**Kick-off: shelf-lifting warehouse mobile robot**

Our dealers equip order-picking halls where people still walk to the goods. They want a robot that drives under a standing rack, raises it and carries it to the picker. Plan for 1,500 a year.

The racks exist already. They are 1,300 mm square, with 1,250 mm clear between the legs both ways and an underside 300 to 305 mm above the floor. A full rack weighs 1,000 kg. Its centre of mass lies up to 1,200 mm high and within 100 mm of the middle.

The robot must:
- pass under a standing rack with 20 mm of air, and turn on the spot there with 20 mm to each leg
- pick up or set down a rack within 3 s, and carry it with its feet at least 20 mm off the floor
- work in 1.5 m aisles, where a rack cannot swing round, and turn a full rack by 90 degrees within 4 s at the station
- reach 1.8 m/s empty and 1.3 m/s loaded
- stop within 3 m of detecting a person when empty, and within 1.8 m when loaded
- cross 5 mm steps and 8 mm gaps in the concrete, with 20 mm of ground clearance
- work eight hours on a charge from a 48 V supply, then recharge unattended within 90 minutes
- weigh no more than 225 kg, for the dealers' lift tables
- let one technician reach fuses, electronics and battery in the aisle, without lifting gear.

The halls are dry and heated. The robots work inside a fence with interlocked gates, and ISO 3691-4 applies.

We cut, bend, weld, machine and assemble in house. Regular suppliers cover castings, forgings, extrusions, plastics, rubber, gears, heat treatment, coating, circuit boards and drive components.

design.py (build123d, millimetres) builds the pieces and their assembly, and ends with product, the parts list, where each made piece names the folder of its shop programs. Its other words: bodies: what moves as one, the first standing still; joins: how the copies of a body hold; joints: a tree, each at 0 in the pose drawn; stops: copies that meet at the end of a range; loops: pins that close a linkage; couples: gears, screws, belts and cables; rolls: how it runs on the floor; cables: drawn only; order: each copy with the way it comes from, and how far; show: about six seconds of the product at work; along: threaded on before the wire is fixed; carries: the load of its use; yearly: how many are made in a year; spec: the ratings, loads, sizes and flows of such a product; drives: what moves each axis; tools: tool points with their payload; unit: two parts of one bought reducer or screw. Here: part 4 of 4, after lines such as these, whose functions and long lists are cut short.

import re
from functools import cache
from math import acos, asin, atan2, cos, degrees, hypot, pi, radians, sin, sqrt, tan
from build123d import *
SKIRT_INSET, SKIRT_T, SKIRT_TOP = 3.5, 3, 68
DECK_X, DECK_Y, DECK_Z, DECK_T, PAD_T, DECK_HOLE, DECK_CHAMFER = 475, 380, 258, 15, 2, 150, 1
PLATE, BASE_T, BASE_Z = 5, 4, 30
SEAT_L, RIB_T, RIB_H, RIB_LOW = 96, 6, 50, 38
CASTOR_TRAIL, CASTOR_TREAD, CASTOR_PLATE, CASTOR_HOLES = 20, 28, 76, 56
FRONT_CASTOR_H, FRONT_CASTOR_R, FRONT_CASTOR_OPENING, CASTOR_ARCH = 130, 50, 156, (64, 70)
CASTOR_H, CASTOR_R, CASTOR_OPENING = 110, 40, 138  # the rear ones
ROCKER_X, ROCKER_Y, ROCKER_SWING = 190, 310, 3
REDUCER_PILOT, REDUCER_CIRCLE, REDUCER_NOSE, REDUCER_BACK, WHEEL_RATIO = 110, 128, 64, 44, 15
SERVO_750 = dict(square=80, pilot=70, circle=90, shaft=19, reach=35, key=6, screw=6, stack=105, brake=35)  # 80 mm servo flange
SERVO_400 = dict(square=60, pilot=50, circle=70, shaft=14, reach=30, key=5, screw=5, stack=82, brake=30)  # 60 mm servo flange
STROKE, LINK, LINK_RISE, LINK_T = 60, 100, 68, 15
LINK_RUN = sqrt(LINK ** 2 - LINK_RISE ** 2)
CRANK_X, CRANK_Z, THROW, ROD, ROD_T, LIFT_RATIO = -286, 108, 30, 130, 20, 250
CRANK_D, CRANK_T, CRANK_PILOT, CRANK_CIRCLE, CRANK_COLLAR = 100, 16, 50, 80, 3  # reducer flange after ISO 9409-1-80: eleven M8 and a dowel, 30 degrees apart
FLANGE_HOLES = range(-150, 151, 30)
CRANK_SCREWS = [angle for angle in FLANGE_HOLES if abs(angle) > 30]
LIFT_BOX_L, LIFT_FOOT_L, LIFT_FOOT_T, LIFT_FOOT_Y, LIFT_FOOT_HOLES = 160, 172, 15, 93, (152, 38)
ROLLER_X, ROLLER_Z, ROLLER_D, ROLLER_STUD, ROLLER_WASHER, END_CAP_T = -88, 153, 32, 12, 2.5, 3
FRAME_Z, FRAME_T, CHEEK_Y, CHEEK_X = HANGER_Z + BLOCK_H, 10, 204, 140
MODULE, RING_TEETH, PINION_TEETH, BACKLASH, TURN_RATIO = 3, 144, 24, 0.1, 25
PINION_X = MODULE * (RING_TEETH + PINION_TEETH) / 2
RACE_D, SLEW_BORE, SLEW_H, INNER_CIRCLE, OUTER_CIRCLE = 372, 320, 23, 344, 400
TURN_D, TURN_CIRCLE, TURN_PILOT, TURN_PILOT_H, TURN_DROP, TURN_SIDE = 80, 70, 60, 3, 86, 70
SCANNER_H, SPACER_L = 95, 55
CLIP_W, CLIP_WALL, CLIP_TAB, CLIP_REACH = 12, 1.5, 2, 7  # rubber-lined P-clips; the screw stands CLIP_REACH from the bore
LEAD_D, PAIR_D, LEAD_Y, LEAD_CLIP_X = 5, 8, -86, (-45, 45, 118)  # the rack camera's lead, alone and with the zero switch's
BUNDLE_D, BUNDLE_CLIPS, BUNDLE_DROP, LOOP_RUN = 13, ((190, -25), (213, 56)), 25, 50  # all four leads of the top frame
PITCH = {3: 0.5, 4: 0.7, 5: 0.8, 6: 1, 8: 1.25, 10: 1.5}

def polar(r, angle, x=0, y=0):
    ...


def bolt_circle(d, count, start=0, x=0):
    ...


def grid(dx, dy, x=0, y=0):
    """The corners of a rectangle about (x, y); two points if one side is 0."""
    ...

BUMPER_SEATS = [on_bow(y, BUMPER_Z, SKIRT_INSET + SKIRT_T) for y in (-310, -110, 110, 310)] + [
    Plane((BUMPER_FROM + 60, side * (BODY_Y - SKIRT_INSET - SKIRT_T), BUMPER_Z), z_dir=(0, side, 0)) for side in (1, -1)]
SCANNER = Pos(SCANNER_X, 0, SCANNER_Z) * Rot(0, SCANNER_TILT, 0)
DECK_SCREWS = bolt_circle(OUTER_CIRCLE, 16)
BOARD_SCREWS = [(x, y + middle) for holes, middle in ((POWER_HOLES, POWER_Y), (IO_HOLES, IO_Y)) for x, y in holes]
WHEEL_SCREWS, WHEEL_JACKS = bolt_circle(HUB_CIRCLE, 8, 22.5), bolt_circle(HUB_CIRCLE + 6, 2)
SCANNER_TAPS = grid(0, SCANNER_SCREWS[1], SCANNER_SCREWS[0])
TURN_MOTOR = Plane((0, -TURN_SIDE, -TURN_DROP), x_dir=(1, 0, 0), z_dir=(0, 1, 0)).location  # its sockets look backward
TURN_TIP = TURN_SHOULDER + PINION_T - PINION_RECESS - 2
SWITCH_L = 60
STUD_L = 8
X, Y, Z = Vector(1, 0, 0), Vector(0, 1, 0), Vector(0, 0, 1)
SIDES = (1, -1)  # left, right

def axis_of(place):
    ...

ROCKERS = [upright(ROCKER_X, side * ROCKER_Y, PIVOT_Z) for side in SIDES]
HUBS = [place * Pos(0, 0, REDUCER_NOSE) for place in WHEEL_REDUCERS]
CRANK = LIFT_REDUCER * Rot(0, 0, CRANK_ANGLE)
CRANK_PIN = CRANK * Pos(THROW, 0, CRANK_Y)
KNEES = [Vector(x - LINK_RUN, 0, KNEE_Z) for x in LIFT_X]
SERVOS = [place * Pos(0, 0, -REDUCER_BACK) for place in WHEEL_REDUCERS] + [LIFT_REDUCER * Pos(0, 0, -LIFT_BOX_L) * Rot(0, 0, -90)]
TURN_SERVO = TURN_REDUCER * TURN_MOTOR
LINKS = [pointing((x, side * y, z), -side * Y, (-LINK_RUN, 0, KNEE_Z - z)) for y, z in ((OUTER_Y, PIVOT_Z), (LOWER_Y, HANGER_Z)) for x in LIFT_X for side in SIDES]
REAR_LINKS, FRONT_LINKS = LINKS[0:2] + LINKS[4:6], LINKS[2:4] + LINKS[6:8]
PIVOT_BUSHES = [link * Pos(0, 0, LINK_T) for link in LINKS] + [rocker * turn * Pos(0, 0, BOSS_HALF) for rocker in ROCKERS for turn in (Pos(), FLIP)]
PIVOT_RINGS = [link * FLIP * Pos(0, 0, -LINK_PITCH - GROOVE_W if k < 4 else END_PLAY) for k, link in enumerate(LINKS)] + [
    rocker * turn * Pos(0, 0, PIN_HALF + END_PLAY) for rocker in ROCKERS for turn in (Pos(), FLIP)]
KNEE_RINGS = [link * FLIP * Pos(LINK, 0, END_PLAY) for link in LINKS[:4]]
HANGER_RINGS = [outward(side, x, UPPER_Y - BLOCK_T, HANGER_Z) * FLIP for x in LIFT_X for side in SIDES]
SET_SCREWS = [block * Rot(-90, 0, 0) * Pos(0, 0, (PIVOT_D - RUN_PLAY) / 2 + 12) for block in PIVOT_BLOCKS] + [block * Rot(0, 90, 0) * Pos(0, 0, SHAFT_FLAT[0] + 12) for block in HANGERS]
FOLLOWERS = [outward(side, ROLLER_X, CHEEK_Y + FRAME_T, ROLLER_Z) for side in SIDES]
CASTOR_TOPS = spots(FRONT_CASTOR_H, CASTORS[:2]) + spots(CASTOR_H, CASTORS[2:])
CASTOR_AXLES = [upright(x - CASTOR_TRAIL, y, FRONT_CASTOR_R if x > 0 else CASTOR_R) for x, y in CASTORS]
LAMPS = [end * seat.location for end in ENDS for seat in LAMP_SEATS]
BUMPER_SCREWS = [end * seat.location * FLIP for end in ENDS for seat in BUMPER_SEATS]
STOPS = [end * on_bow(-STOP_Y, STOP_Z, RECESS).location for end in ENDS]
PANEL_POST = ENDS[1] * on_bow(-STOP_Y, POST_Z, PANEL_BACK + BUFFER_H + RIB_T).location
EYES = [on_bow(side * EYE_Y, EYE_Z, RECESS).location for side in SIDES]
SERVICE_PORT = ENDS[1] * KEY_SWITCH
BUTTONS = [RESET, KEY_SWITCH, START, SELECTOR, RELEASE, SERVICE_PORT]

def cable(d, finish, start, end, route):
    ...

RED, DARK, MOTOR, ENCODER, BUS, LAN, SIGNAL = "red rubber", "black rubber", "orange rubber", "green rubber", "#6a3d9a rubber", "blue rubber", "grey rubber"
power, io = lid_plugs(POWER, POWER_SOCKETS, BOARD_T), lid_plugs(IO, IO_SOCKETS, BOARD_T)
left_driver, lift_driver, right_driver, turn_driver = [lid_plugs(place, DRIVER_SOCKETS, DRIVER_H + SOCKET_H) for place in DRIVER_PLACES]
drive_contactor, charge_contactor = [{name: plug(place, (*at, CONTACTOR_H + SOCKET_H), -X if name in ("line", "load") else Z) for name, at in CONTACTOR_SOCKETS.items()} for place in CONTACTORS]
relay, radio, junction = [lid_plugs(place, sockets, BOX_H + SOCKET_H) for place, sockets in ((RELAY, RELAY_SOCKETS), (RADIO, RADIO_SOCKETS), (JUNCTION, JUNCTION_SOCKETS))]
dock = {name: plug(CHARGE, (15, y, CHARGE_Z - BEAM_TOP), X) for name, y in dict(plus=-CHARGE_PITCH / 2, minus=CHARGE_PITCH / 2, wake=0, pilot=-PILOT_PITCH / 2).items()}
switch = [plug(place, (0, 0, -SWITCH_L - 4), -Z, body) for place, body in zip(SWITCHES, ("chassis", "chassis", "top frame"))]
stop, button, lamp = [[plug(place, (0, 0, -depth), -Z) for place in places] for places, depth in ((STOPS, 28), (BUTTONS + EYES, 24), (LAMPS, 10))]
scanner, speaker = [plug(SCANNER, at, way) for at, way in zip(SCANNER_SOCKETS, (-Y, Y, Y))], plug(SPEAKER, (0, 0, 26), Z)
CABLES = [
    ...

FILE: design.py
    cable(4, SIGNAL, switch[0], relay["lift"], "y-282 z178 x-162 y-240 x z211 y-144 z240 y"),
    cable(4, SIGNAL, switch[1], io["high_switch"], "y-288 z220 y-258 z190 x-168 y-228 x-228 y z226 x"),
    cable(4, SIGNAL, speaker, io["speaker"], "z82 x450 y222 z157 x168 z190 y252 x-222 y54 z232 x y"),
    cable(4, SIGNAL, lamp[2], io["right_lamp"], "z163 x-324 z193 y-210 z226 y x"),
    cable(4, SIGNAL, lamp[3], io["left_lamp"], "z163 x-324 z193 y264 x-414 y z223 x"),
    cable(4, SIGNAL, stop[0], junction["stop"], "z202 y-72 z241 x354 y342 z211 x324 z241 x z196 y"),
    cable(3, SIGNAL, button[4], junction["release"], "z202 x438 z241 x360 y348 x z199 y"),
    cable(4, SIGNAL, scanner[1], relay["scanner"], "y72 z127 y-54 x450 y-222 z157 x342 z202 y-252 x-240 y-126 x z238 y"),
    cable(4, SIGNAL, scanner[2], relay["fields"], "y72 x456 z106 y-222 x174 z208 y-252 x-264 y-120 z241 x y"),
    cable(4, SIGNAL, left_driver["speed"], relay["left"], "z106 x-234 y282 z205 y72 x y-60 z238 y"),
    cable(4, SIGNAL, right_driver["speed"], relay["right"], "z106 x-240 y-252 z190 y-72 x z238 y"),
    cable(3, SIGNAL, drive_contactor["mirror"], relay["drive_mirror"], "z193 x-420 y-60 x-396 z235 y x"),
    cable(3, SIGNAL, charge_contactor["mirror"], relay["charge_mirror"], "z193 y-174 x-396 y z235 x"),
    cable(4, SIGNAL, io["precharge"], power["precharge"], "z220 x y"),
    cable(4, RED, dock["wake"], power["wake"], "x-426 z181 y z226 x"),
    cable(4, SIGNAL, dock["pilot"], io["dock"], "x-426 y-78 z220 x y"),
]


# ================================================================ Bill of materials
def made(material, finish, *names):
    return {name: {"folder": name.lower().replace(" ", "_"), "material": material, "finish": finish} for name in names}


def standard(size, *names, finish="zinc steel"):
    return {name: {"bought": size, "finish": finish} for name in names}


def bought(name, finish, grams, *threads, material="steel"):
    return {"bought": name, "finish": finish, "material": material, "grams": grams, "threads": [t for group in threads for t in group]}


def thread(d, z0, z1, points=((0, 0),), place=Pos(), male=False, pitch=None):
    return [{"male": male, "d": d, "pitch": pitch or PITCH[d], "from": (place * Pos(x, y, z0)).position, "to": (place * Pos(x, y, z1)).position} for x, y in points]


def motor_threads(size, place):
    return thread(size["screw"], 0, 12, bolt_circle(size["circle"], 4, 45), place)


def barrel(d, pitch=1):
    return thread(d, 0, -20, male=True, pitch=pitch)


BLACK, SHELL_BLACK, ORANGE = "#1d1e20 paint", "#202224 plastic", "#ee6f28 plastic"
SERVO = "servo motor 48 V 750 W 3000 rpm 2.39 N m, 80 flange, with 24 V brake and battery-less multi-turn absolute encoder"
SMALL_SERVO = "servo motor 48 V 400 W 3000 rpm 1.27 N m, 60 flange, with 24 V brake, battery-less multi-turn absolute encoder and angled plugs"
WHEEL_GEARS = "planetary wheel reducer 15:1, two stages, sealed, 8 kN radial"
LIFT_GEARS = "planetary reducer 250:1, 600 N m, foot-mounted, flange output on taper rollers, 20 kN radial"
TURN_GEARS = "right-angle planetary gearbox 25:1, size 80, 110 N m, keyed output, 2.5 kN radial"
SLEWING = "four-point slewing bearing 320 x 438 x 28, sealed, outer gear m3 z144"
CASTOR, SMALL_CASTOR = [f"twin-wheel swivel castor {2 * r} x {h} high, polyurethane, 600 kg rolling" for r, h in ((FRONT_CASTOR_R, FRONT_CASTOR_H), (CASTOR_R, CASTOR_H))]
FOLLOWER, ROD_BEARING = "cam follower KRV32", "spherical plain bearing GE25UK, maintenance-free"
STOP_BUTTON = "emergency stop button 22 mm, two NC contacts, 24 V 3 A"

PIECES = {
    **made("structural steel S355", BLACK, "Base plate", "Left web", "Right web", "Cross rib", "Outrigger", "Castor beam", "Beam gusset", "Lift seat", "Rocker seat", "Gearbox seat", "Skirt",
           "Tray lug", "Panel post", "Top frame", "Cheek", "Lower tube", "Upper tube", "Tube flange"),
    **made("mild steel S235", BLACK, "Wheel housing", "Pinion guard"),
    **made("structural steel S355", "zinc steel", "Link", "Tube link", "Middle bar", "Connecting rod", "Pivot block", "Hanger block"),
    **made("mild steel S235", "zinc steel", "Rail cap", "Crank cap", "Pinion cap", "Zero switch plate"),
    **made("steel DC01", "zinc steel", "Electronics tray", "Camera bracket", "Scanner bracket", "Battery clamp"),
    **made("aluminium 5052-H32", "aluminium", "Camera tray", "Cable trough"),
    **made("alloy steel 42CrMo4", "blackened steel", "Knee shaft", "Crank", "Pinion"),
    **made("hardened shaft steel", "steel", "Lower shaft", "Upper shaft", "Rocker pin"),
    **made("steel C45", "blackened steel", "Guide rail"),
    **made("ductile iron", "dark grey paint", "Rocker"),
    **made("cast iron", BLACK, "Wheel hub"),
    **made("TPU", "black rubber", "Tyre"),
    **made("aluminium 6061-T6", BLACK, "Deck"),
    **made("rubber NBR", "black rubber", "Grip pad"),
    **made("ABS", SHELL_BLACK, "Front cover", "Rear cover"),
    **made("ABS", "#2b2d30 plastic", "Front panel", "Rear panel"),
    **made("ABS", ORANGE, "Band"),
    **made("acrylic", "#4d5153 plastic", "Light guide"),  # smoked opal
    **made("PC", "#14a03c plastic", "Lens"),
    **made("FR4", "green plastic", "Power board", "IO board", "Light board"),

    "Servo stator": bought(SERVO, "black paint", 1650),
    "Servo rotor": bought(SERVO, "steel", 850),
    "Servo brake": bought(SERVO, "dark grey paint", 600),
    "Servo encoder": bought(SERVO, "black plastic", 100),
    "Turn servo stator": bought(SMALL_SERVO, "black paint", 900),
    "Turn servo rotor": bought(SMALL_SERVO, "steel", 400),
    "Turn servo brake": bought(SMALL_SERVO, "dark grey paint", 330),
    "Turn servo encoder": bought(SMALL_SERVO, "black plastic", 70),
    "Angle plug": bought(SMALL_SERVO, "black plastic", 15, material="PA6"),
    "Wheel reducer case": bought(WHEEL_GEARS, "blackened steel", 2600, motor_threads(SERVO_750, Pos(0, 0, -REDUCER_BACK))),
    "Wheel reducer output": bought(WHEEL_GEARS, "steel", 1300, thread(8, REDUCER_NOSE, REDUCER_NOSE - 14, WHEEL_SCREWS)),
    "Wheel reducer input": bought(WHEEL_GEARS, "steel", 190),
    "Lift reducer case": bought(LIFT_GEARS, "grey paint", 7400, motor_threads(SERVO_750, Pos(0, 0, -LIFT_BOX_L))),
    "Lift reducer output": bought(LIFT_GEARS, "steel", 2900, thread(8, 0, -16, [polar(CRANK_CIRCLE / 2, a) for a in FLANGE_HOLES])),
    "Lift reducer input": bought(LIFT_GEARS, "steel", 270),
    "Turn reducer case": bought(TURN_GEARS, "blackened steel", 2950, motor_threads(SERVO_400, TURN_MOTOR), thread(6, 0, -14, bolt_circle(TURN_CIRCLE, 4, 45))),
    "Turn reducer output": bought(TURN_GEARS, "steel", 560, thread(6, TURN_TIP, TURN_TIP - 14)),
    "Turn reducer input": bought(TURN_GEARS, "steel", 80),
    "Slewing inner ring": bought(SLEWING, "steel", 5000),
    "Slewing gear ring": bought(SLEWING, "blackened steel", 6300, thread(8, SLEW_H, 0, DECK_SCREWS)),
    "Castor plate": bought(CASTOR, "zinc steel", 480, thread(8, 0, -11, grid(CASTOR_HOLES, CASTOR_HOLES))),
    "Castor fork": bought(CASTOR, "zinc steel", 520),
    "Castor wheels": bought(CASTOR, "dark grey plastic", 980, material="polyurethane on steel"),
    "Rear castor plate": bought(SMALL_CASTOR, "zinc steel", 480, thread(8, 0, -11, grid(CASTOR_HOLES, CASTOR_HOLES))),
    "Rear castor fork": bought(SMALL_CASTOR, "zinc steel", 480),
    "Rear castor wheels": bought(SMALL_CASTOR, "dark grey plastic", 640, material="polyurethane on steel"),
    "Follower stud": bought(FOLLOWER, "steel", 45, thread(12, -11.8, -24.8, male=True, pitch=1.5)),
    "Follower roller": bought(FOLLOWER, "steel", 55),
    "Rod bearing inner ring": bought(ROD_BEARING, "steel", 60),
    "Rod bearing outer ring": bought(ROD_BEARING, "blackened steel", 55),
    "Pivot bush": bought("PTFE-lined flanged bush 20 x 23 x 16.5, ISO 3547", "bronze", 15, material="bronze"),
    "Knee bush": bought("PTFE-lined flanged bush 25 x 28 x 16.5, ISO 3547", "bronze", 19, material="bronze"),
    "Rod bush": bought("PTFE-lined bush 40 x 44 x 20, ISO 3547", "bronze", 40, material="bronze"),
    "Pivot circlip": {**bought("circlip DIN 471 20 x 1.2", "blackened steel", 1.3, material="spring steel"), "flexible": True},
    "Knee circlip": {**bought("circlip DIN 471 25 x 1.2", "blackened steel", 1.9, material="spring steel"), "flexible": True},
    **{name: bought("polyurethane rubber buffer 25 x 15, 90 Shore A, with M6 stud", "black rubber", 16, thread(6, 0, -BASE_T, male=True), material="rubber") for name in ("Rocker buffer", "Panel buffer")},
    "Bumper": bought("safety edge 30 x 10.5, 1180 long, on tapped rail, two-wire 24 V 8k2", "#2a2b2c rubber", 450,
                     *[thread(4, SKIRT_T, SKIRT_T + 5.6, place=seat.location) for seat in BUMPER_SEATS], material="EPDM on aluminium"),
    **{name: bought(f"rubber edge strip for {plate} mm plate, cut to {length}", "black rubber", length / 30, material="rubber EPDM")
       for name, plate, length in (("Window strip", PLATE, 351), ("Port strip", PLATE, 258), ("Tail strip", PLATE, 174), ("Rib strip", RIB_T, 120))},
    "Rim strip": bought("rubber edge strip with upstand for 3 mm sheet, cut to 820", "black rubber", 30, material="rubber EPDM"),
    "Clamp pad": bought("self-adhesive foam strip 16 x 5 x 100", "black rubber", 2, material="foam"),
    "Battery": bought("lithium-ion battery 48 V 40 Ah, 160 A peak, with protection board, thermistor and 125 A fuse, on/off input", "#27508c paint", 14000),
    "Servo driver": bought("servo driver 48 V 20 A, 60 A peak, 24 V logic supply, CAN, brake output and release input, encoder output, quick stop, safe torque off", "aluminium", 380, material="aluminium"),
    "Brake chopper": bought("brake chopper with resistor, for 48 V, on at 57 V, 80 A peak, 5 kJ a stop, 50 W mean", "aluminium", 550, material="aluminium"),
    "Converter": bought("DC/DC converter 48 V to 24 V 240 W, fused", "aluminium", 350, material="aluminium"),
    "Controller": bought("fanless controller 24 V 15 W with inertial sensor, CAN and four Ethernet ports", "dark grey paint", 900, material="aluminium"),
    "Radio": bought("Wi-Fi client with Ethernet switch and built-in aerials, 24 V 4 W", "grey plastic", 180, material="ABS"),
    "Safety relay": bought("configurable two-channel safety relay PL d, with speed monitor, field-select outputs, delayed contacts and feedback from two contactors, 24 V 4 W", "yellow plastic", 220, material="PA6"),
    "Contactor": bought("DC contactor 48 V 150 A with mirror contact, coil 24 V 3 W", "black plastic", 190, material="PA6"),
    "Charge socket": bought("floating two-pole docking socket 60 V 60 A, with a wake pin and two pilot pins", "dark grey plastic", 260, material="PA6"),
    "Junction box": bought("passive distribution box, 14 sockets, 24 V 4 A", "yellow plastic", 150, material="PA6"),
    "Speaker": bought("speaker 8 ohm 3 W, 56 square", "black plastic", 90),
    "Camera": bought("code camera with ring light, Ethernet, 24 V 5 W", "black plastic", 150, material="aluminium"),
    "Scanner": bought("safety laser scanner PL d, 270 degrees, 5 m field, four fields chosen by two input pairs, two OSSD outputs, Ethernet, 24 V 6 W", "#0e0f10 plastic", 500, thread(4, 0, 8, SCANNER_TAPS), material="aluminium"),
    "Proximity switch": bought("inductive proximity switch M12 x 1, 24 V, 4 mm", "chrome", 30, thread(12, 0, -SWITCH_L, male=True, pitch=1), material="brass"),
    "Lift safety switch": bought("inductive safety switch M12 x 1, PL d, two OSSD outputs, 24 V, 4 mm", "chrome", 35, thread(12, 0, -SWITCH_L, male=True, pitch=1), material="brass"),
    **{name: bought(f"rubber-lined P-clip {d} x {CLIP_W}, for M5", "zinc steel", grams) for name, d, grams in (("Lead clip", LEAD_D, 4), ("Pair clip", PAIR_D, 5), ("Bundle clip", BUNDLE_D, 7))},
    "Clip spacer": bought("hexagon spacer M5 x 25, male and female", "zinc steel", 23, thread(5, 0, -STUD_L, male=True), thread(5, BUNDLE_DROP, BUNDLE_DROP - STUD_L)),
    "Optical sensor": bought("red-light obstacle sensor M18 x 1, 24 V", "#c01040 plastic", 20, barrel(18), material="PC"),
    "Stop switch": bought(STOP_BUTTON, "#e6c020 plastic", 30, barrel(22, 1.5), material="PA6"),
    "Stop head": bought(STOP_BUTTON, "#d22a22 plastic", 10, material="PA6"),
    "Reset button": bought("push button 19 mm, blue, 24 V 2 A", "#2a3ca0 plastic", 15, barrel(19)),
    "Start button": bought("push button 19 mm, white, 24 V 2 A", "white plastic", 15, barrel(19)),
    "Key switch": bought("key switch 19 mm, key withdrawn in both positions, 48 V 2 A", "chrome", 30, barrel(19)),
    "Mode selector": bought("selector switch 19 mm, two positions, 24 V 2 A", "light grey plastic", 20, barrel(19)),
    "Release button": bought("sunk push button 19 mm, black, 24 V 2 A", "#0e0f10 plastic", 15, barrel(19)),
    "Service port": bought("RJ45 panel socket 19 mm", "black plastic", 12, barrel(19), material="PA6"),
    "Corner lamp": bought("flexible LED strip 10 x 2 x 220 with two-core lead, 24 V 1 W", "white plastic", 7, material="PVC"),
    "Cover spacer": bought("hexagon spacer M5 x 55, female at both ends", "zinc steel", 28, thread(5, 0, SPACER_L)),
    "Stop nut": bought("panel nut M22 x 1.5", "black plastic", 2, thread(22, 0, 4, pitch=1.5), material="PA6"),
    "Sensor nut": bought("panel nut M18 x 1", "black plastic", 1, thread(18, 0, 3, pitch=1), material="PA6"),
    "Button nut": bought("panel nut M19 x 1", "chrome", 3, thread(19, 0, 3, pitch=1), material="brass"),

    # Screws from M6 up are class 10.9; all screws and nuts in metal take medium threadlocker, which is not listed as a join
    **standard("ISO4762 M3x8", "Board screw", "Camera screw"),
    **standard("ISO4762 M4x6", "Trough screw"),
    **standard("ISO4762 M4x8", "Bumper screw", "Unit screw", "Box screw", "Camera tray screw", "Scanner screw"),
    **standard("ISO4762 M5x8", "Battery clamp screw", "Bracket screw", "Clip screw"),
    **standard("ISO4762 M5x10", "Beam screw", "Spacer screw"),
    **standard("ISO4762 M5x12", "Zero plate screw"),
    **standard("ISO4762 M5x20", "Turn servo screw"),
    **standard("ISO4762 M6x16", "Rail cap screw"),
    **standard("ISO4762 M6x20", "Servo screw"),
    **standard("ISO4762 M8x16", "Rear castor screw", "Crank cap screw", "Rail screw"),
    **standard("ISO4762 M8x20", "Front castor screw", "Block screw", "Crank screw"),
    **standard("ISO4762 M8x20", "Wheel screw", finish="blackened steel"),
    **standard("ISO4762 M8x25", "Reducer screw", "Slewing screw"),
    **standard("ISO4762 M10x25", "Lift reducer screw", "Tube screw"),
    **standard("ISO10642 M6x20", "Turn reducer screw"),
    **standard("ISO10642 M8x30", "Deck screw"),
    **standard("ISO7380 M4x10", "Junction screw"),
    **standard("ISO7380 M5x10", "Cover screw", finish="blackened steel"),
    **standard("ISO7380 M5x10", "Tray screw"),
    **standard("ISO7380 M8x16", "Hanger screw"),
    **standard("ISO7380 M6x12", "Pinion screw", "Zero target screw"),
    **standard("ISO4026 M6x12", "Shaft set screw", finish="blackened steel"),
    **standard("TAPPING 2.2x6.5", "Light board screw"),
    **standard("ISO2338 6x16", "Hanger dowel", finish="steel"),
    **standard("ISO2338 8x20", "Crank dowel", "Slewing dowel", "Rail dowel", finish="steel"),
    **standard("ISO2338 12x24", "Lift reducer dowel", finish="steel"),
    **standard("ISO7089 M12", "Follower washer"),
    **standard("ISO4035 M12x1.5", "Follower nut"),
    **standard("ISO4035 M12x1", "Switch nut"),
    **standard("ISO7089 M5", "Cover washer", finish="blackened steel"),
    **standard("ISO4032 M4", "Junction nut"),
    **standard("CLINCH M3", "Camera clinch nut"),
    **standard("CLINCH M4", "Box clinch nut"),
    **standard("CLINCH M5", "Clip clinch nut"),
    **standard("STANDOFF M3x10", "Standoff"),
}


# ================================================================ Bodies and joints
def nth(k, *names):
    """Copy k of each of these pieces."""
    return [f"{name}-{k}" for name in names]


def batch(name, count, k=1, after=0):
    """The k-th set of count copies of a piece."""
    return [f"{name}-{after + (k - 1) * count + n + 1}" for n in range(count)]


def hinge(name, on, at, axis, moves=None, **more):
    return {"name": name, "type": "hinge", "on": on, "moves": moves or name, "at": at, "axis": axis, **more}


HANDS = ((1, "left"), (2, "right"))
SERVO_CASE = ("Servo stator", "Servo brake", "Servo encoder")
TURN_SERVO_CASE = ("Turn servo stator", "Turn servo brake", "Turn servo encoder")
LINK_NAMES = [f"{level} {end} {hand} link" for level in ("lower", "upper") for end in ("rear", "front") for _, hand in HANDS]
LINK_COPIES = [copy for level in (1, 2) for name in ("Link", "Tube link") for copy in batch(name, 2, level)]
TUBES = ((1, "Lower"), (2, "Upper"))

CASTOR_NAMES = [f"{end} {hand} castor" for end in ("front", "rear") for _, hand in HANDS]
CASTOR_COPIES = [nth(k, f"{name} plate", f"{name} fork", f"{name} wheels") for name in ("Castor", "Rear castor") for k, _ in HANDS]

BODIES = {
    "chassis": ["Base plate-1"],
    "top frame": nth(1, "Top frame", "Pinion guard", "Slewing inner ring", "Turn reducer case", *TURN_SERVO_CASE, "Camera tray", "Zero switch plate", "Lead clip") + nth(2, "Camera", "Proximity switch")
    + [copy for name, count in (("Cheek", 2), ("Follower stud", 2), ("Follower washer", 2), ("Follower nut", 2), ("Upper shaft", 2), ("Hanger block", 4), ("Hanger screw", 8), ("Slewing dowel", 2),
                                ("Slewing screw", 8), ("Turn reducer screw", 4), ("Turn servo screw", 4), ("Camera tray screw", 2), ("Zero plate screw", 2), ("Hanger dowel", 4),
                                ("Camera clinch nut", 4), ("Angle plug", 2), ("Clip clinch nut", 2), ("Pair clip", 2), ("Clip spacer", 2), ("Bundle clip", 2), ("Clip screw", 5)) for copy in batch(name, count)]
    + batch("Shaft set screw", 4, 3) + batch("Pivot circlip", 4, 2) + batch("Pivot circlip", 4, 4) + batch("Camera screw", 4, 2) + batch("Switch nut", 2, 2),
    "deck": nth(1, "Deck", "Slewing gear ring", "Zero target screw") + batch("Grip pad", 4) + batch("Deck screw", len(DECK_SCREWS)),
    "pinion": nth(1, "Turn reducer output", "Pinion", "Pinion cap", "Pinion screw"),
    "turn rotor": nth(1, "Turn servo rotor", "Turn reducer input"),
    "crank": nth(1, "Lift reducer output", "Crank", "Crank dowel", "Rod bearing inner ring", "Crank cap", "Crank cap screw") + batch("Crank screw", len(CRANK_SCREWS)),
    "lift rotor": ["Servo rotor-3", "Lift reducer input-1"],
    "rod": nth(1, "Connecting rod", "Rod bearing outer ring", "Rod bush"),
    "knee": batch("Knee shaft", 2) + batch("Middle bar", 2) + batch("Knee circlip", 4),
    **{name: [LINK_COPIES[k - 1], *nth(k, "Pivot bush", "Knee bush")] for k, name in enumerate(LINK_NAMES, 1)},
    **{name: [fork] for name, (_, fork, _) in zip(CASTOR_NAMES, CASTOR_COPIES)},
    **{f"{name} wheels": [wheels] for name, (_, _, wheels) in zip(CASTOR_NAMES, CASTOR_COPIES)},
}
for k, level in TUBES:  # a tube and its two links move as one
    BODIES[f"{level.lower()} yoke"] = [copy for _, hand in HANDS for copy in BODIES.pop(f"{level.lower()} front {hand} link")] + [f"{level} tube-1"] + batch("Tube flange", 2, k) + batch("Tube screw", 4, k)
SWINGS = [(name, link) for name, link in zip(LINK_NAMES, LINKS) if name in BODIES] + [("lower yoke", FRONT_LINKS[0]), ("upper yoke", FRONT_LINKS[2])]
JOINTS = [
    {"name": "lift", "type": "slide", "on": "chassis", "moves": "top frame", "at": [ROLLER_X, 0, ROLLER_Z], "axis": Z, "range": [0, STROKE]},
    hinge("turntable", "top frame", [0, 0, DECK_Z], Z, "deck"),
    hinge("pinion", "top frame", [PINION_X, 0, FRAME_Z], Z),
    hinge("turn rotor", "top frame", TURN_SERVO.position, Y),
    # Crank, rod, links and knee have no range of their own: the loops give the crank 174 degrees and the links 36 over the stroke
    hinge("crank", "chassis", CRANK.position, -Y),
    hinge("lift rotor", "chassis", SERVOS[2].position, -Y),
    hinge("rod", "crank", CRANK_PIN.position, Y),
    *[hinge(name, "chassis" if name.startswith("lower") else "top frame", link.position, Y) for name, link in SWINGS],
    hinge("knee", LINK_NAMES[0], (LINKS[0] * Pos(LINK, 0)).position, Y),
]
for k, hand in HANDS:
    BODIES |= {
        f"{hand} rocker": nth(k, "Rocker", "Wheel reducer case", *SERVO_CASE, "Castor plate") + batch("Pivot bush", 2, k, 8) + batch("Reducer screw", 8, k)
        + batch("Servo screw", 4, k) + batch("Front castor screw", 4, k),
        f"{hand} wheel": nth(k, "Wheel hub", "Tyre", "Wheel reducer output") + batch("Wheel screw", 8, k),
        f"{hand} rotor": nth(k, "Servo rotor", "Wheel reducer input"),
        f"{hand} roller": nth(k, "Follower roller"),
    }
    JOINTS += [
        hinge(f"{hand} rocker", "chassis", ROCKERS[k - 1].position, Y, range=[-ROCKER_SWING, ROCKER_SWING], holds_by="load"),  # the floor sets it, through wheel and castor
        hinge(f"{hand} wheel", f"{hand} rocker", HUBS[k - 1].position, Y),
        hinge(f"{hand} rotor", f"{hand} rocker", SERVOS[k - 1].position, Y),
        hinge(f"{hand} roller", "top frame", FOLLOWERS[k - 1].position, Y),
    ]
for name, on, top, axle in zip(CASTOR_NAMES, ("left rocker", "right rocker", "chassis", "chassis"), CASTOR_TOPS, CASTOR_AXLES):
    JOINTS += [hinge(name, on, top.position, Z), hinge(f"{name} wheels", name, axle.position, Y)]


def joined(how, first, others):
    return [[first, other, how] for other in others]


WEBS, SEATS = ["Left web-1", "Right web-1"], batch("Lift seat", 4) + batch("Rocker seat", 2) + ["Gearbox seat-1"]
CROSS_MEMBERS = batch("Cross rib", 3) + ["Castor beam-1"]
SHELLS = ((1, "Front"), (2, "Rear"))
JOINS = [
    # MAG fillet welds
    *joined("weld", "Base plate-1", WEBS + SEATS + CROSS_MEMBERS + batch("Skirt", 2) + batch("Wheel housing", 2) + ["Panel post-1"]),
    *[join for web in WEBS for join in joined("weld", web, CROSS_MEMBERS)],
    *[join for k, web in enumerate(WEBS, 1) for rib in batch("Outrigger", 2, k) for join in joined("weld", rib, ["Base plate-1", web, f"Rocker seat-{k}", "Skirt-1"])],
    *[join for k, web in enumerate(WEBS, 1) for join in joined("weld", web, nth(k, "Rocker seat", "Lift seat") + nth(k + 2, "Lift seat")) + joined("weld", f"Cross rib-{k}", batch("Lift seat", 2, k))],
    *[join for k, web in enumerate(WEBS, 1) for join in joined("weld", web, batch("Tray lug", 2, k))],
    *joined("weld", "Gearbox seat-1", ["Cross rib-1", "Castor beam-1"]),  # groove welds, milled flush with the seat; their bevels are left off
    *[join for gusset in batch("Beam gusset", 2) for join in joined("weld", gusset, ["Base plate-1", "Castor beam-1"])],
    *[join for k, level in TUBES for join in joined("weld", f"{level} tube-1", batch("Tube flange", 2, k))],
    *joined("weld", "Top frame-1", batch("Cheek", 2) + ["Pinion guard-1"]),
    *[join for k, link in enumerate(LINK_COPIES, 1) for join in joined("press", link, nth(k, "Pivot bush", "Knee bush"))],
    *[join for k, _ in HANDS for join in joined("press", f"Rocker-{k}", batch("Pivot bush", 2, k, 8)) + joined("press", f"Middle bar-{k}", batch("Knee shaft", 2))],
    *joined("press", "Connecting rod-1", nth(1, "Rod bearing outer ring", "Rod bush")),
    *joined("press", "Gearbox seat-1", batch("Lift reducer dowel", 2)),
    *joined("press", "Lift reducer output-1", ["Crank dowel-1"]),
    *joined("press", "Top frame-1", batch("Slewing dowel", 2)),
    *[[f"Hanger block-{k}", f"Hanger dowel-{k}", "press"] for k in range(1, 5)],
    *[join for k, _ in HANDS for join in joined("press", f"Guide rail-{k}", batch("Rail dowel", 2, k))],
    *joined("press", "Camera tray-1", batch("Camera clinch nut", 4) + batch("Clip clinch nut", 2)),
    *joined("press", "Electronics tray-1", batch("Box clinch nut", 4) + batch("Standoff", len(BOARD_SCREWS))),
    *[[f"Tyre-{k}", f"Wheel hub-{k}", "overmould"] for k, _ in HANDS],
    # Each cover, its band and its end panel are cemented into one shell
    *[join for k, end in SHELLS for join in joined("glue", f"Band-{k}", nth(1, f"{end} cover", f"{end} panel") + batch("Light guide", 2, k))
      + joined("glue", f"{end} cover-1", [f"{end} panel-1"] + batch("Light guide", 2, k) + batch("Corner lamp", 2, k))],
    *joined("glue", "Front panel-1", batch("Lens", 2)),
    *joined("glue", "Deck-1", batch("Grip pad", 4)),
    *[[f"Battery clamp-{k}", f"Clamp pad-{k}", "glue"] for k in (1, 2)],
    *[join for k, web in enumerate(WEBS, 1) for join in joined("glue", web, nth(k, "Window strip", "Tail strip") + batch("Port strip", 2, k))],
    *[[f"Cross rib-{k}", f"Rib strip-{k}", "glue"] for k in (1, 2, 3)],
    ["Rear cover-1", "Rim strip-1", "glue"],
    # Circlips spring into their grooves
    *[join for k in (1, 2) for join in joined("snap", f"Knee shaft-{k}", batch("Knee circlip", 2, k))],
    *[join for k, shaft in enumerate(batch("Lower shaft", 2) + batch("Upper shaft", 2) + batch("Rocker pin", 2) + batch("Upper shaft", 2), 1) for join in joined("snap", shaft, batch("Pivot circlip", 2, k))],
]


# ================================================================ Order of assembly
def put(copies, way=Z, travel=300):
    return {"put": [copies] if isinstance(copies, str) else copies, "from": way, "travel": travel}


def along_axes(copies, places, travel, way=1):
    """Each copy comes in along its own z."""
    return [put(copy, axis_of(place) * way, travel) for copy, place in zip(copies, places)]


def group(name, first, *steps):
    return {"group": name, "steps": [{"put": [first] if isinstance(first, str) else first}, *steps]}


def gearmotor(name, reducer, motor, screws, place, *more):
    back = -axis_of(place)
    return group(name, reducer, put(motor, back, 60), put(screws, back, 200), *more)


def reducer_parts(name, k=1):
    return nth(k, f"{name} reducer case", f"{name} reducer output", f"{name} reducer input")


def fitting_steps(fittings):
    """A fitting comes from outside the panel, its nut from inside."""
    return [step for copies, lock, place in fittings for step in (put(copies, axis_of(place), 40), put(lock, -axis_of(place), 30))]


def shell_group(k, end, *fitted):
    ahead = X if k == 1 else -X
    lamps = LAMPS[2 * k - 2:2 * k]
    return group(f"{end} shell", f"Band-{k}", put(f"{end} panel-1", -ahead, 500), put(f"{end} cover-1", -ahead, 500),
                 *along_axes(batch("Light guide", 2, k), lamps, 60), *along_axes(batch("Corner lamp", 2, k), lamps, 20, -1), *fitted)


def hanger_group(k):
    """The blocks go onto an upper shaft up to its inner circlips."""
    return group(f"hanger {k}", f"Upper shaft-{k}", *along_axes(batch("Pivot circlip", 2, k, 12), HANGER_RINGS, 50, -1),
                 *along_axes(batch("Hanger block", 2, k), HANGER_RINGS, 50, -1), put(batch("Hanger dowel", 2, k), Z, 20))


def tube_steps(k, level):
    """A torque tube slides in between its links; it is screwed tight while their shafts hold them in line."""
    across = Vector(-LINK_RISE, 0, -LINK_RUN if k == 1 else LINK_RUN) / LINK
    return [put(f"@{level} tube", across, 120), put(batch("Tube screw", 2, 2 * k - 1), Y, 40), put(batch("Tube screw", 2, 2 * k), -Y, 40)]


def drive_steps(k, hand):
    out = Y * SIDES[k - 1]
    inner, outer = batch("Pivot block", 2, k, 4)
    return [
        group(f"{hand} rocker", f"Rocker-{k}", *along_axes(batch("Pivot bush", 2, k, 8), PIVOT_BUSHES[6 + 2 * k:], 30), put(f"Rocker pin-{k}", out, 130),
              put(inner, -out, 40), put(outer, out, 40), *along_axes(batch("Pivot circlip", 2, k, 8), PIVOT_RINGS[6 + 2 * k:], 15),
              put(CASTOR_COPIES[k - 1], -Z, 100), put(batch("Front castor screw", 4, k))),
        {"put": [f"@{hand} rocker"], "path": [[0, 0, 80], [15, 0, 0], [0, 0, 220]]}, put(batch("Block screw", 4, k, 8)), put(batch("Shaft set screw", 2, k, 4)),
        gearmotor(f"{hand} gearmotor", reducer_parts("Wheel", k), nth(k, *SERVO_CASE, "Servo rotor"), batch("Servo screw", 4, k), SERVOS[k - 1]),
        put(f"@{hand} gearmotor", out, 330), put(batch("Reducer screw", 8, k), out, 120),
        group(f"{hand} wheel", f"Wheel hub-{k}", {"put": [f"Tyre-{k}"], "in_place": "poured"}),  # moulded onto the hub
        put(f"@{hand} wheel", out, 80), put(batch("Wheel screw", 8, k), out, 50)]


ORDER = [
    # Chassis
    {"put": ["Base plate-1"]}, put(SEATS + ["Panel post-1"]), put(WEBS + batch("Beam gusset", 2)), put(CROSS_MEMBERS + batch("Outrigger", 4)), put(batch("Tray lug", 4) + batch("Wheel housing", 2)), put(batch("Skirt", 2)),
    {"put": batch("Window strip", 2) + batch("Port strip", 4) + batch("Tail strip", 2) + batch("Rib strip", 3), "in_place": "wound"},  # a cut length is pushed on round the edge
    put("Bumper-1", X), put("Bumper-2", -X), *along_axes(batch("Bumper screw", 12), BUMPER_SCREWS, 15),
    *[put(copies, -Z, 100) for copies in CASTOR_COPIES[2:]], put(batch("Rear castor screw", 8)), put(batch("Rocker buffer", 4)), put("Panel buffer-1", axis_of(PANEL_POST), 20),
    put("Camera bracket-1"), put(batch("Bracket screw", 2)), put("Camera-1"), put(batch("Camera screw", 4)),
    put(batch("Servo driver", 4) + nth(1, "Converter", "Speaker")), {"put": ["Brake chopper-1"], "path": [[0, 0, 60], [0, 200, 0]]}, put(batch("Unit screw", 16)),
    # Lift
    gearmotor("lift gearmotor", reducer_parts("Lift"), nth(3, *SERVO_CASE, "Servo rotor"), batch("Servo screw", 4, 3), SERVOS[2],
              put("Crank dowel-1", -Y, 20), put("Crank-1", -Y, 30), put(batch("Crank screw", len(CRANK_SCREWS)), -Y, 60)),
    {"put": ["@lift gearmotor"], "path": [[0, -155, 0], [0, 0, 300]]}, put(batch("Lift reducer dowel", 2)), put(batch("Lift reducer screw", 6)),
    *[group(name, LINK_COPIES[k - 1], put(nth(k, "Pivot bush", "Knee bush"), axis_of(link), 30)) for k, (name, link) in enumerate(zip(LINK_NAMES, LINKS), 1)],
    group("rod", "Connecting rod-1", put("Rod bush-1", -Y, 30), put(nth(1, "Rod bearing outer ring", "Rod bearing inner ring"), -Y, 30)),
    *[group(f"{level} tube", f"{level} tube-1", put(f"Tube flange-{2 * k - 1}", Y, 20), put(f"Tube flange-{2 * k}", -Y, 20)) for k, level in TUBES],
    hanger_group(1), hanger_group(2),
    # A carrying fixture holds the linkage's three shaft levels as drawn until the top frame is screwed on
    group("linkage", "Knee shaft-1", put("@rod", -Y, 220), put("Middle bar-1", Y, 160), put("Knee shaft-2", -Y, 200), put("Middle bar-2", -Y, 160),
          put("@hanger 1", Z, 80), put("@hanger 2", Z, 80),
          *along_axes([f"@{name}" for name in LINK_NAMES[4:]], LINKS[4:], 50, -1), *along_axes(batch("Pivot circlip", 4, 2), PIVOT_RINGS[4:], 15),
          put(batch("Lower shaft", 2), -Z, 60), *along_axes(batch("Pivot circlip", 4), PIVOT_RINGS, 45), *along_axes([f"@{name}" for name in LINK_NAMES[:4]], LINKS, 40, -1),
          *along_axes(batch("Knee circlip", 4), KNEE_RINGS, 15), *tube_steps(*TUBES[0]), *tube_steps(*TUBES[1]), *along_axes(batch("Pivot block", 4), LINKS, 30, -1)),
    {"put": ["@linkage"], "path": [[0, -ROD_T - 1, 0], [0, 0, 300]]}, put(batch("Block screw", 8)), put(batch("Shaft set screw", 4), Z, 20),
    put("Crank cap-1", -Y, 20), put("Crank cap screw-1", -Y, 30),
    put(batch("Guide rail", 2)), put(batch("Rail dowel", 2), Y, 30), put(batch("Rail dowel", 2, 2), -Y, 30), put(batch("Rail screw", 4), Y, 30), put(batch("Rail screw", 4, 2), -Y, 30),
    put(nth(1, "Lift safety switch", "Proximity switch"), -Y, 60), put(batch("Switch nut", 2), -Y, 30),
    # Drives
    *[step for k, hand in HANDS for step in drive_steps(k, hand)],
    # Top frame and turntable
    gearmotor("turn gearmotor", reducer_parts("Turn"), nth(1, *TURN_SERVO_CASE, "Turn servo rotor") + batch("Angle plug", 2), batch("Turn servo screw", 4), TURN_SERVO),
    group("camera tray", "Camera tray-1", put(batch("Camera clinch nut", 4), -Z, 10), put(batch("Clip clinch nut", 2), Z, 10), put("Camera-2"), put(batch("Camera screw", 4, 2))),
    group("zero switch", "Proximity switch-2", put("Switch nut-4", Z, 40), put("Zero switch plate-1", Z, 40), put("Switch nut-3", Z, 40)),
    # The top frame is wired and its leads are clipped on the bench
    group("top frame", "Top frame-1", put(batch("Cheek", 2), -Z, 30), put("Pinion guard-1"), put(batch("Slewing dowel", 2), Z, 30),
          *along_axes([nth(k, "Follower stud", "Follower roller") for k, _ in HANDS], FOLLOWERS, 40),
          *along_axes(batch("Follower washer", 2) + batch("Follower nut", 2), 2 * FOLLOWERS, 30, -1),
          put("@turn gearmotor", -Z, 50), put(batch("Turn reducer screw", 4)),
          put("@camera tray"), put(batch("Camera tray screw", 2)), put("@zero switch"), put(batch("Zero plate screw", 2)),
          put(batch("Clip spacer", 2), -Z, 20), put(["Lead clip-1"] + batch("Pair clip", 2) + batch("Bundle clip", 2), -Z, 20), put(batch("Clip screw", 5), -Z, 20)),
    put("Bundle clip-3"), put("Clip screw-6"),  # round the loop's lower end, while the top frame hangs beside it
    put("@top frame"), put(batch("Hanger screw", 8)), *along_axes(batch("Shaft set screw", 4, 3), SET_SCREWS[8:], 20), put(batch("Rail cap", 2)), put(batch("Rail cap screw", 4)),
    put(nth(1, "Slewing inner ring", "Slewing gear ring")), put(batch("Slewing screw", 8)), put("Pinion-1"), put("Pinion cap-1"), put("Pinion screw-1"),
    # Electrics
    put("Controller-1"), put(batch("Unit screw", 4, after=16)), put(batch("Contactor", 2) + ["Charge socket-1"]), put(batch("Beam screw", 6)),
    group("tray", "Electronics tray-1", put(batch("Box clinch nut", 4) + batch("Standoff", len(BOARD_SCREWS)), -Z, 40),
          put(nth(1, "Power board", "IO board", "Safety relay", "Radio")), put(batch("Board screw", len(BOARD_SCREWS)) + batch("Box screw", 4))),
    put("@tray"), put(batch("Tray screw", 4)),
    group("scanner", "Scanner bracket-1", put(["Scanner-1"] + batch("Cover spacer", 2), axis_of(SCANNER)), put(batch("Scanner screw", 2) + batch("Spacer screw", 2), -axis_of(SCANNER), 30)),
    put("@scanner"), put(batch("Bracket screw", 2, 2)),
    *[group(f"clamp {k}", f"Battery clamp-{k}", put(f"Clamp pad-{k}", -Z, 20)) for k in (1, 2)],
    put("Battery-1"), put("@clamp 1"), put("@clamp 2"), put(batch("Battery clamp screw", 6)),
    *[{"put": [f"Cable trough-{k}"], "path": [[0, 60 * side, 0], [0, 0, 200]]} for k, side in enumerate(SIDES, 1)],
    put(batch("Trough screw", 2), Y, 20), put(batch("Trough screw", 2, 2), -Y, 20),
    # Covers and deck
    shell_group(1, "Front", put("Junction box-1", -Z, 60), put(batch("Junction screw", 2)), put(batch("Junction nut", 2), -Z, 40),
                put(batch("Lens", 2), -X, 30), put(batch("Light board", 2), -X, 20), put(batch("Light board screw", 4), -X, 20), *fitting_steps([
        (nth(1, "Stop switch", "Stop head"), "Stop nut-1", STOPS[0]), *zip(batch("Optical sensor", 2), batch("Sensor nut", 2), EYES),
        *zip(nth(1, "Reset button", "Key switch", "Start button", "Mode selector", "Release button"), batch("Button nut", 5), BUTTONS)])),
    put("@Front shell"), put(batch("Cover washer", 4)), put(batch("Cover screw", 4)),
    put(batch("Cover washer", 2, after=8), axis_of(SCANNER)), put(batch("Cover screw", 2, after=8), axis_of(SCANNER)),
    group("deck", "Deck-1", put(batch("Grip pad", 4)), put("Zero target screw-1", -Z, 20)), put("@deck"), put(batch("Deck screw", len(DECK_SCREWS))),
    shell_group(2, "Rear", {"put": ["Rim strip-1"], "in_place": "wound"},  # pushed on round the edge
                *fitting_steps([(nth(2, "Stop switch", "Stop head"), "Stop nut-2", STOPS[1]), ("Service port-1", "Button nut-6", SERVICE_PORT)])),
    # The rear shell is the service hatch for fuses, battery plug, boards and drivers: it slides in under the lowered deck, and its inner screws go through the deck's holes
    {"put": ["@Rear shell"], "path": [[0, 0, 1], [-600, 0, 0]]}, put(batch("Cover washer", 4, 2)), put(batch("Cover screw", 4, 2)),
]

PAYLOAD = 1000
product = {
    "name": "Shelf-lifting warehouse robot, 1,000 kg",
    "yearly": 1500,
    "pieces": PIECES,
    "bodies": BODIES,
    "joins": JOINS,
    "joints": JOINTS,
    "loops": [{"between": [name, "knee"], "at": (link * Pos(LINK, 0)).position, "axis": Y} for name, link in SWINGS[1:]]
    + [{"between": ["rod", "knee"], "at": KNEES[0], "axis": Y}],
    # The crank's dead centres end the lift's stroke; the rails' floors and caps lie OVERTRAVEL beyond
    "stops": [{"joint": f"{hand} rocker", "at": way * ROCKER_SWING, "between": [f"Rocker-{k}", buffer]} for k, hand in HANDS for way, buffer in zip((-1, 1), batch("Rocker buffer", 2, k))],
    "couples": [
        *[{"follows": f"{hand} rotor", "drive": f"{hand} wheel", "ratio": WHEEL_RATIO, "between": nth(k, "Wheel reducer input", "Wheel reducer output"), "unit": True} for k, hand in HANDS],
        {"follows": "lift rotor", "drive": "crank", "ratio": LIFT_RATIO, "between": nth(1, "Lift reducer input", "Lift reducer output"), "unit": True},
        {"follows": "pinion", "drive": "turntable", "ratio": -RING_TEETH / PINION_TEETH, "between": nth(1, "Pinion", "Slewing gear ring")},
        {"follows": "turn rotor", "drive": "pinion", "ratio": TURN_RATIO, "between": nth(1, "Turn reducer input", "Turn reducer output"), "unit": True},
    ],
    # Wheels: 2.39 N m x 15 x 0.95. Turntable: 1.27 N m x 25 x 6 x 0.92.
    # Lift: 2.39 N m x 250 x 0.85 = 508 N m on the crank, held by its driver to the reducer's 600; the load takes 323.
    # The motor turns the crank, not the slide: force at mid-stroke (31 mm a radian), and mean speed
    "drives": [
        *[{"joint": f"{hand} wheel", "by": nth(k, "Servo stator", "Servo rotor"), "rated": 34, "peak": 100, "speed": 1200, "brake": True} for k, hand in HANDS],
        {"joint": "lift", "by": nth(3, "Servo stator", "Servo rotor"), "rated": 16000, "peak": 19000, "speed": 25, "brake": True},
        {"joint": "turntable", "by": nth(1, "Turn servo stator", "Turn servo rotor"), "rated": 175, "peak": 400, "speed": 120, "brake": True},
    ],
    "tools": [{"on": "Deck-1", "at": [0, 0, DECK_Z + DECK_T + PAD_T], "payload_kg": PAYLOAD}],
    "rolls": {"along": X, "wheels": [[f"{hand} wheel", f"Tyre-{k}"] for k, hand in HANDS] + [[f"{name} wheels", copies[2]] for name, copies in zip(CASTOR_NAMES, CASTOR_COPIES)]},
    "carries": [{"on": batch("Grip pad", 4), "newtons": 9.81 * PAYLOAD}],
    "cables": CABLES,
    "order": ORDER,
    "show": [{"move": {"roll": 400}, "seconds": 1.2}, {"move": {"lift": STROKE}, "seconds": 2.4}, {"move": {"roll": 900}, "seconds": 1.4},
             {"move": {"turntable": 180}, "seconds": 2}, {"move": {"lift": 0}, "seconds": 2.4}],
    "spec": {"size": [1090, 830, 275], "grams": 180000, "volts": 48, "run_hours": 8},
}
